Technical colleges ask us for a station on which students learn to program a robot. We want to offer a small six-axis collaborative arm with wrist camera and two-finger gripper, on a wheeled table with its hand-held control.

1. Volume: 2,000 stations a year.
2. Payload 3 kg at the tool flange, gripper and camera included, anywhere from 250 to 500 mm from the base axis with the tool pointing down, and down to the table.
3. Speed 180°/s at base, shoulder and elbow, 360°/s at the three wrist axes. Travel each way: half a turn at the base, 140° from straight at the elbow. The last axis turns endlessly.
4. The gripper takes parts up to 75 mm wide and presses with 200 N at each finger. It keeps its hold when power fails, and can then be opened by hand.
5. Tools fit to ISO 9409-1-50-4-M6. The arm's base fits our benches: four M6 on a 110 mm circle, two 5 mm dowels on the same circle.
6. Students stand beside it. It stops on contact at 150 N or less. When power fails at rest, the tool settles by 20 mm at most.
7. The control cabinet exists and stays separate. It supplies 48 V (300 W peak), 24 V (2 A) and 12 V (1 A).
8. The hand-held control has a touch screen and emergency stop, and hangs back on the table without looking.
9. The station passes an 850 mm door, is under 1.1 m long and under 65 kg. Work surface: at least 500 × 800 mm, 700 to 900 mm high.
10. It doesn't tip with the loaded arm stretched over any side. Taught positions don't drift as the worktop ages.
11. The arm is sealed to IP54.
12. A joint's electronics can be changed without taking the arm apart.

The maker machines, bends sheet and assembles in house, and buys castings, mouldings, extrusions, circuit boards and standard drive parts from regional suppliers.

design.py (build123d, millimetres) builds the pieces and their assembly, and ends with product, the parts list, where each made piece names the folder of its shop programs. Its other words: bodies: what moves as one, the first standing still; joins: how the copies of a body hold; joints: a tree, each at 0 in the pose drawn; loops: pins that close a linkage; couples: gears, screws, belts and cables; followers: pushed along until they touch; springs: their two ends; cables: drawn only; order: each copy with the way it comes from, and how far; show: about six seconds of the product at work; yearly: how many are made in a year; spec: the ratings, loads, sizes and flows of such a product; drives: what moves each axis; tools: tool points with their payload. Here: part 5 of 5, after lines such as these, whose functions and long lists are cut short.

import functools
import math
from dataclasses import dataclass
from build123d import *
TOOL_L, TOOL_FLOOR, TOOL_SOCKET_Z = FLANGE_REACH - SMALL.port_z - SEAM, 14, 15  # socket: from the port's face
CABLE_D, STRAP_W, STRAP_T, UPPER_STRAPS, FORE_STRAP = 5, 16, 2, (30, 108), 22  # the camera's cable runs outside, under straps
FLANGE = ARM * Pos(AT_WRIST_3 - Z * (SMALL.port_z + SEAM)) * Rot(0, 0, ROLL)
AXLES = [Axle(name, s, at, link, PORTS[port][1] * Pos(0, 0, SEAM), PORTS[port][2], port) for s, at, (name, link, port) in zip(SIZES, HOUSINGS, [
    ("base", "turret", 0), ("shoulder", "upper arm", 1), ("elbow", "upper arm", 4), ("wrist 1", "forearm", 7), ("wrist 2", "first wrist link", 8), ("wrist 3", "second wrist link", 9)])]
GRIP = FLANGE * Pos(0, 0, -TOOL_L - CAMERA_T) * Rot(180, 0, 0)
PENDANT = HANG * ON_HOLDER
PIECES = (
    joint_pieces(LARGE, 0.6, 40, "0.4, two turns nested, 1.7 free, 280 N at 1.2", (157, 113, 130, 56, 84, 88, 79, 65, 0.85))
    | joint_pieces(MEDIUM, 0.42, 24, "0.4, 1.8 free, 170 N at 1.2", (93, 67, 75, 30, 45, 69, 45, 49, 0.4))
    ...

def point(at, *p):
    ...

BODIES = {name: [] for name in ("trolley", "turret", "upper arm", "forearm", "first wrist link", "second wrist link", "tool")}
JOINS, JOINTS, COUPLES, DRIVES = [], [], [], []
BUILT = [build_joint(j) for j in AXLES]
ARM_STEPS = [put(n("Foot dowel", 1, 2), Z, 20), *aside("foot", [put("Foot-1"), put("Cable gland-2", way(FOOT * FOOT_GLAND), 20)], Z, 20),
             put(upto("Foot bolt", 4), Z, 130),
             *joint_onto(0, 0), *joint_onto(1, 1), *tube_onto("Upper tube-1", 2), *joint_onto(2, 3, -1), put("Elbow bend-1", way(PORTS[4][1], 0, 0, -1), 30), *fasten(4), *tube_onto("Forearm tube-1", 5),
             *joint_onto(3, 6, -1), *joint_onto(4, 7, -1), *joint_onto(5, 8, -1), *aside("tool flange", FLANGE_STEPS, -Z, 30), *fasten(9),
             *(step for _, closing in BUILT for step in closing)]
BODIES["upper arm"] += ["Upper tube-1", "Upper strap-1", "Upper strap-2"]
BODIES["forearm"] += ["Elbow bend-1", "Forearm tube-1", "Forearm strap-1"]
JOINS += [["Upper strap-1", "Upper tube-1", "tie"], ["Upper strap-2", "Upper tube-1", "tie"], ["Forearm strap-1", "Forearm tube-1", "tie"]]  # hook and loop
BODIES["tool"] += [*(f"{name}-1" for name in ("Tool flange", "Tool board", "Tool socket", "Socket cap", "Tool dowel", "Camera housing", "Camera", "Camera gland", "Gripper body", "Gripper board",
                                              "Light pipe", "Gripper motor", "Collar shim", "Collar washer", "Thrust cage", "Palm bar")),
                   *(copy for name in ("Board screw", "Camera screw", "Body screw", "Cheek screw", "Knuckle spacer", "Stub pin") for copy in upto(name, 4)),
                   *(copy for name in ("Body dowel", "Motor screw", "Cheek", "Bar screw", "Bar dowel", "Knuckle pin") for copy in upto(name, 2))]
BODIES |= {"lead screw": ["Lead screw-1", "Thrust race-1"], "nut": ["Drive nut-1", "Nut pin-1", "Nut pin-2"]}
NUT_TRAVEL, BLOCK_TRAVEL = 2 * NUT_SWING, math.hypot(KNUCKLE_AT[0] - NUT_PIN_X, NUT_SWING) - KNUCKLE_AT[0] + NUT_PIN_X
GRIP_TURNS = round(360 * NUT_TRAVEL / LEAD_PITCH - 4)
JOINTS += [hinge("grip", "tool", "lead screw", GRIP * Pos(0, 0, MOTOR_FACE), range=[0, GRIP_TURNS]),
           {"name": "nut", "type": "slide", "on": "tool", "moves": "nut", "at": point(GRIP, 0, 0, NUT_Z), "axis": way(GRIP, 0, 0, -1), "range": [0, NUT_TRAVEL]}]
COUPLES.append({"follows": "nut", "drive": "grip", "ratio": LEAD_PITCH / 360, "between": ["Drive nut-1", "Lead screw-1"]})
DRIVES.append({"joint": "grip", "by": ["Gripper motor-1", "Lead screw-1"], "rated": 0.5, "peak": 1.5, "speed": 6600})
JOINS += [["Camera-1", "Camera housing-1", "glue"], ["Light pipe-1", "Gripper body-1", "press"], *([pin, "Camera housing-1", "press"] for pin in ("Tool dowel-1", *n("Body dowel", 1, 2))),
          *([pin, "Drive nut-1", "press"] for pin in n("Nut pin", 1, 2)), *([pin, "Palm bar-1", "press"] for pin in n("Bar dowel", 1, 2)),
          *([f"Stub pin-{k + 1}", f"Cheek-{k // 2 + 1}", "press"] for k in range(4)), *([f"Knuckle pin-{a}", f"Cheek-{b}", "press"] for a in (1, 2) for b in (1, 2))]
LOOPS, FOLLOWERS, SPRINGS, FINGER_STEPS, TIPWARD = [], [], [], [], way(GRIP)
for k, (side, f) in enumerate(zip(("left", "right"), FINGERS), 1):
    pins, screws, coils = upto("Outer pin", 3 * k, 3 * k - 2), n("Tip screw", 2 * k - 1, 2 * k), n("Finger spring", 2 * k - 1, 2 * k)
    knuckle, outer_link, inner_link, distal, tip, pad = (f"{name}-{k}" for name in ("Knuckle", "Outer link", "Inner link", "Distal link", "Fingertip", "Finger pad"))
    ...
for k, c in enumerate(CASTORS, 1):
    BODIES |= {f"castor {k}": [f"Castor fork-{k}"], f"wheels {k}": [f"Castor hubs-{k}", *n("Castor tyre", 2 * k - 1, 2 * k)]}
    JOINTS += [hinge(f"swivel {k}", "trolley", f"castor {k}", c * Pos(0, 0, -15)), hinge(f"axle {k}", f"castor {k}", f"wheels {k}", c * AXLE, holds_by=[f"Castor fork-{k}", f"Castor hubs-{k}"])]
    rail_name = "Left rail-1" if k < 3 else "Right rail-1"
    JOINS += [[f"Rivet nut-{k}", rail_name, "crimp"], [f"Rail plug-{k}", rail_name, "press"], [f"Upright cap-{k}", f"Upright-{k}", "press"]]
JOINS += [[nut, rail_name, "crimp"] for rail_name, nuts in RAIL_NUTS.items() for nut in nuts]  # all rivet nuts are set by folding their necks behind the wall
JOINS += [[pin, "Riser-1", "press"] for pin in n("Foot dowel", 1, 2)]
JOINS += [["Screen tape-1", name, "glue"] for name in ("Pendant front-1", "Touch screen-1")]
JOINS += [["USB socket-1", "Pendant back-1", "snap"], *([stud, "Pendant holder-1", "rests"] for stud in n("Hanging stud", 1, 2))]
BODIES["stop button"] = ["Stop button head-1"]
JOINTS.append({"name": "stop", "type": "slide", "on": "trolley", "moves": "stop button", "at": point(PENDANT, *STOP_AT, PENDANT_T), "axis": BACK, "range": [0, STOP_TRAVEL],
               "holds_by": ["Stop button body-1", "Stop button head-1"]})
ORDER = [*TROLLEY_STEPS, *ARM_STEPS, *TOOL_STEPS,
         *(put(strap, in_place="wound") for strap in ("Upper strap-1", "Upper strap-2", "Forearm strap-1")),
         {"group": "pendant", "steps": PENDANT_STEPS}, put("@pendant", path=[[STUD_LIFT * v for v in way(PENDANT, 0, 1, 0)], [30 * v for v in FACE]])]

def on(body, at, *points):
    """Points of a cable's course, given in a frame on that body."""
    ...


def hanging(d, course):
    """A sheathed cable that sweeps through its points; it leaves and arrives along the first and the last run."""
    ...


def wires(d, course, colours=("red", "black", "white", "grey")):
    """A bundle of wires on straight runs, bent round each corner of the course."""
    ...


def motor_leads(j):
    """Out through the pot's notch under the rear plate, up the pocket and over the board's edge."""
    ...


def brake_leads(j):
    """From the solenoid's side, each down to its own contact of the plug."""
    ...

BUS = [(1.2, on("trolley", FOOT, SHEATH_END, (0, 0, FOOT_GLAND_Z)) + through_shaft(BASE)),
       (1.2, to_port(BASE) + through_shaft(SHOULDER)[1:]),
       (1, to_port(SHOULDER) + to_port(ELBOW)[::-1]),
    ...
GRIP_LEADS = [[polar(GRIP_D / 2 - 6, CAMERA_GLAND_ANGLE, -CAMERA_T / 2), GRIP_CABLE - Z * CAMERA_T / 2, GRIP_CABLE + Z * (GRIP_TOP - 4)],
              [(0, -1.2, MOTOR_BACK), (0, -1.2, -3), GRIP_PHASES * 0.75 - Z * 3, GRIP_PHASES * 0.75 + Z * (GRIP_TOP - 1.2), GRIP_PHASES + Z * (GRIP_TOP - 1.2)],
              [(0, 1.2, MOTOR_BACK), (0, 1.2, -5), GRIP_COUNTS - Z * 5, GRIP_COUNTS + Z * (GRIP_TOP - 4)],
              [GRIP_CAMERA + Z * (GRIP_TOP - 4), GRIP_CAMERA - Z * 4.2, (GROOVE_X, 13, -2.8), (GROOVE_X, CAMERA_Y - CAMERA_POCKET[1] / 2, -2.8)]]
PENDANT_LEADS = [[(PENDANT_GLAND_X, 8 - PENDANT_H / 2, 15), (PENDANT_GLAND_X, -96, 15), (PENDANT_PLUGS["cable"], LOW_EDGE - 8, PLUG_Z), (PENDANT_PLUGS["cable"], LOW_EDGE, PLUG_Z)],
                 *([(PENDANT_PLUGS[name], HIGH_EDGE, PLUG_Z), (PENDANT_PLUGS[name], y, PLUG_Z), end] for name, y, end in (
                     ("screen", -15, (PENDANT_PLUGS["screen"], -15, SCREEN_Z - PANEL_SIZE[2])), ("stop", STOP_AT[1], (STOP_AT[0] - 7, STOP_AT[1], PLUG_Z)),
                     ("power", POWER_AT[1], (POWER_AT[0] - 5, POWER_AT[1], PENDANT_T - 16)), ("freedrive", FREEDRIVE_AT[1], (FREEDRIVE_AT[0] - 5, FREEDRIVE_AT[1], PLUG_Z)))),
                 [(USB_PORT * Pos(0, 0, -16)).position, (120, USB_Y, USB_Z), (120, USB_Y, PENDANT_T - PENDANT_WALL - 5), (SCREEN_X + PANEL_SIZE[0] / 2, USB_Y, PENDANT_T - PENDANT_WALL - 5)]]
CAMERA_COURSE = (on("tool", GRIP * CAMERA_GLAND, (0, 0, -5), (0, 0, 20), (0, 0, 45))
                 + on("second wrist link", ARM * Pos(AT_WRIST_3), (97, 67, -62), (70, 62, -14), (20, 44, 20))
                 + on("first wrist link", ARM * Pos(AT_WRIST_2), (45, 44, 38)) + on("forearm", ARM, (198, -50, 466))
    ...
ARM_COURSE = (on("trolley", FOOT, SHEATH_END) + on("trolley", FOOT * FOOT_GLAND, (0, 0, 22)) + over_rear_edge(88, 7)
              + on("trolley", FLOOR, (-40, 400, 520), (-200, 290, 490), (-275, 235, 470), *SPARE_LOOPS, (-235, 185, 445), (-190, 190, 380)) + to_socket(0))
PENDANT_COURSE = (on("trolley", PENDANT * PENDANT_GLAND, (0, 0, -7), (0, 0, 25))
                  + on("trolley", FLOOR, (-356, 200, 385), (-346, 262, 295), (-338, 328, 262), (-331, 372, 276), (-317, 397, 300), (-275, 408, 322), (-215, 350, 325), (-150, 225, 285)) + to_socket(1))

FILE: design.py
# Electrics. The control box is left out; its leads end at the socket box.
# The stop is of category 1. The button's two contacts work a safety relay in the control box: that takes the gripper's RUN line down at once, has the joints brake to rest under power,
#   and after 0.5 s drops two contactors, whatever any controller does. These cut both the 48 V and the gripper's 24 V, and their break contacts put 2.2 ohm across the arm's rail.
#   At 40 V that takes 730 W, and all six joints together can feed back 470 W at most, so the rail falls. The pins meet a turning star only after a power failure or a fault.
# 48 V, 6 A peak, fused in the control box: socket box, arm cable, then red (+) and black (0 V) from drive board to drive board, over the slip ring to the tool board.
#   White and grey are the RS-485 pair.
# Each drive board: three half bridges feed its motor (6.5 A peak in base and shoulder, 3.5 A in the elbow, 3 A in the wrists) by three leads; each shunt's signal is lifted by 0.2 V,
#   so that it reads both ways. A 12 V 1 A converter feeds gate drivers and, through a transistor, a plug and two leads, the brake solenoid: 8 W for 0.1 s, while the motor
#   backs the star off the pin, then chopped to 0.2 W. That converter shuts off under 40 V, so gates and coil lose their supply with the rail, and the pin drops.
#   A second controller listens to the bus, both encoders and two phase currents. On a stop that isn't obeyed, or too much speed or torque, it opens a switch of its own in that 12 V line.
#   A 54 V suppressor clips the rail. 5 V feeds the two encoder readers, one under the board and one over it, and 3.3 V the controllers.
# 24 V, 0.6 A, fused on the tool board: to the tool socket.
# 24 V, 2 A, through the contactors: socket box, camera cable, gripper board, which feeds camera (1.5 W) and status light, and drives the gripper motor. Its gate drivers are fed only while RUN stands at 24 V.
#   The phases carry 2.7 A at 0.5 N m and 8 A at 1.5 N m, on two contacts each; that peak is a stall of 0.1 s, 38 W or 1.6 A from the rail, and then the screw holds without current.
#   While it runs, the board keeps the rail's current under 1.8 A.
# 12 V, 1 A, fused on the pendant board: socket box, pendant cable, screen with its USB socket, power and freedrive buttons. The stop button's two contacts run back through the same cable.
# Each joint leaves the bench with two short leads: the port's is plugged in before the board goes down, and the sleeve's gets its plug once it is threaded.
#   They meet their neighbours' at in-line plugs in the ports, so that a joint comes off whole; those plugs aren't drawn
#   The slip ring's four leads have single plugs, 2 across, and 120 of slack in the tool flange, so that they can be drawn up through the sleeve
CABLES = [*(wire for d, course in BUS for wire in wires(d, course)), *(wire for j in AXLES for wire in motor_leads(j) + brake_leads(j)),
          *(wire for course in GRIP_LEADS for wire in wires(0.8, on("tool", GRIP, *course))), *(wire for course in PENDANT_LEADS for wire in wires(1, on("trolley", PENDANT, *course))),
          *hanging(CABLE_D, CAMERA_COURSE), *hanging(7, ARM_COURSE), *hanging(7, PENDANT_COURSE)]

PICK = {"base": -25, "shoulder": -28, "elbow": 11, "wrist 1": -17, "wrist 2": 0, "wrist 3": 0}
product = {
    "name": "Six-axis collaborative training arm on a trolley",
    "yearly": 2000,
    "pieces": PIECES,
    "bodies": BODIES,
    "joins": JOINS,
    "joints": JOINTS,
    "loops": LOOPS,
    "followers": FOLLOWERS,
    "springs": SPRINGS,
    "couples": COUPLES,
    "drives": DRIVES,
    "tools": [{"on": "Tool flange-1", "at": point(FLANGE, 0, 0, -TOOL_L), "payload_kg": 3}],
    "cables": CABLES,
    "order": ORDER,
    "show": [{"move": PICK, "seconds": 1.2}, {"move": {"grip": GRIP_TURNS}, "seconds": 0.7},
             {"move": {"base": 20, "shoulder": 5, "elbow": -15, "wrist 1": -10, "wrist 2": 45, "wrist 3": 90}, "seconds": 1.4},
             {"move": PICK | {"base": 35, "wrist 3": 90}, "seconds": 1.2}, {"move": {"grip": 0}, "seconds": 0.6}, {"move": dict.fromkeys(PICK, 0), "seconds": 1.2}],
    "spec": {"grams": 52600, "volts": 48, "watts": 300, "ip": 54, "mates": [["Tool flange-1", "PCD 50"], ["Foot-1", "PCD 110"]],
             "work": [{"drive": "grip", "by": "motor", "out": "nut", "travel": round(NUT_TRAVEL - 0.1, 1), "newtons": 1250, "rated": 1500}]},  # 200 N on each pad
}
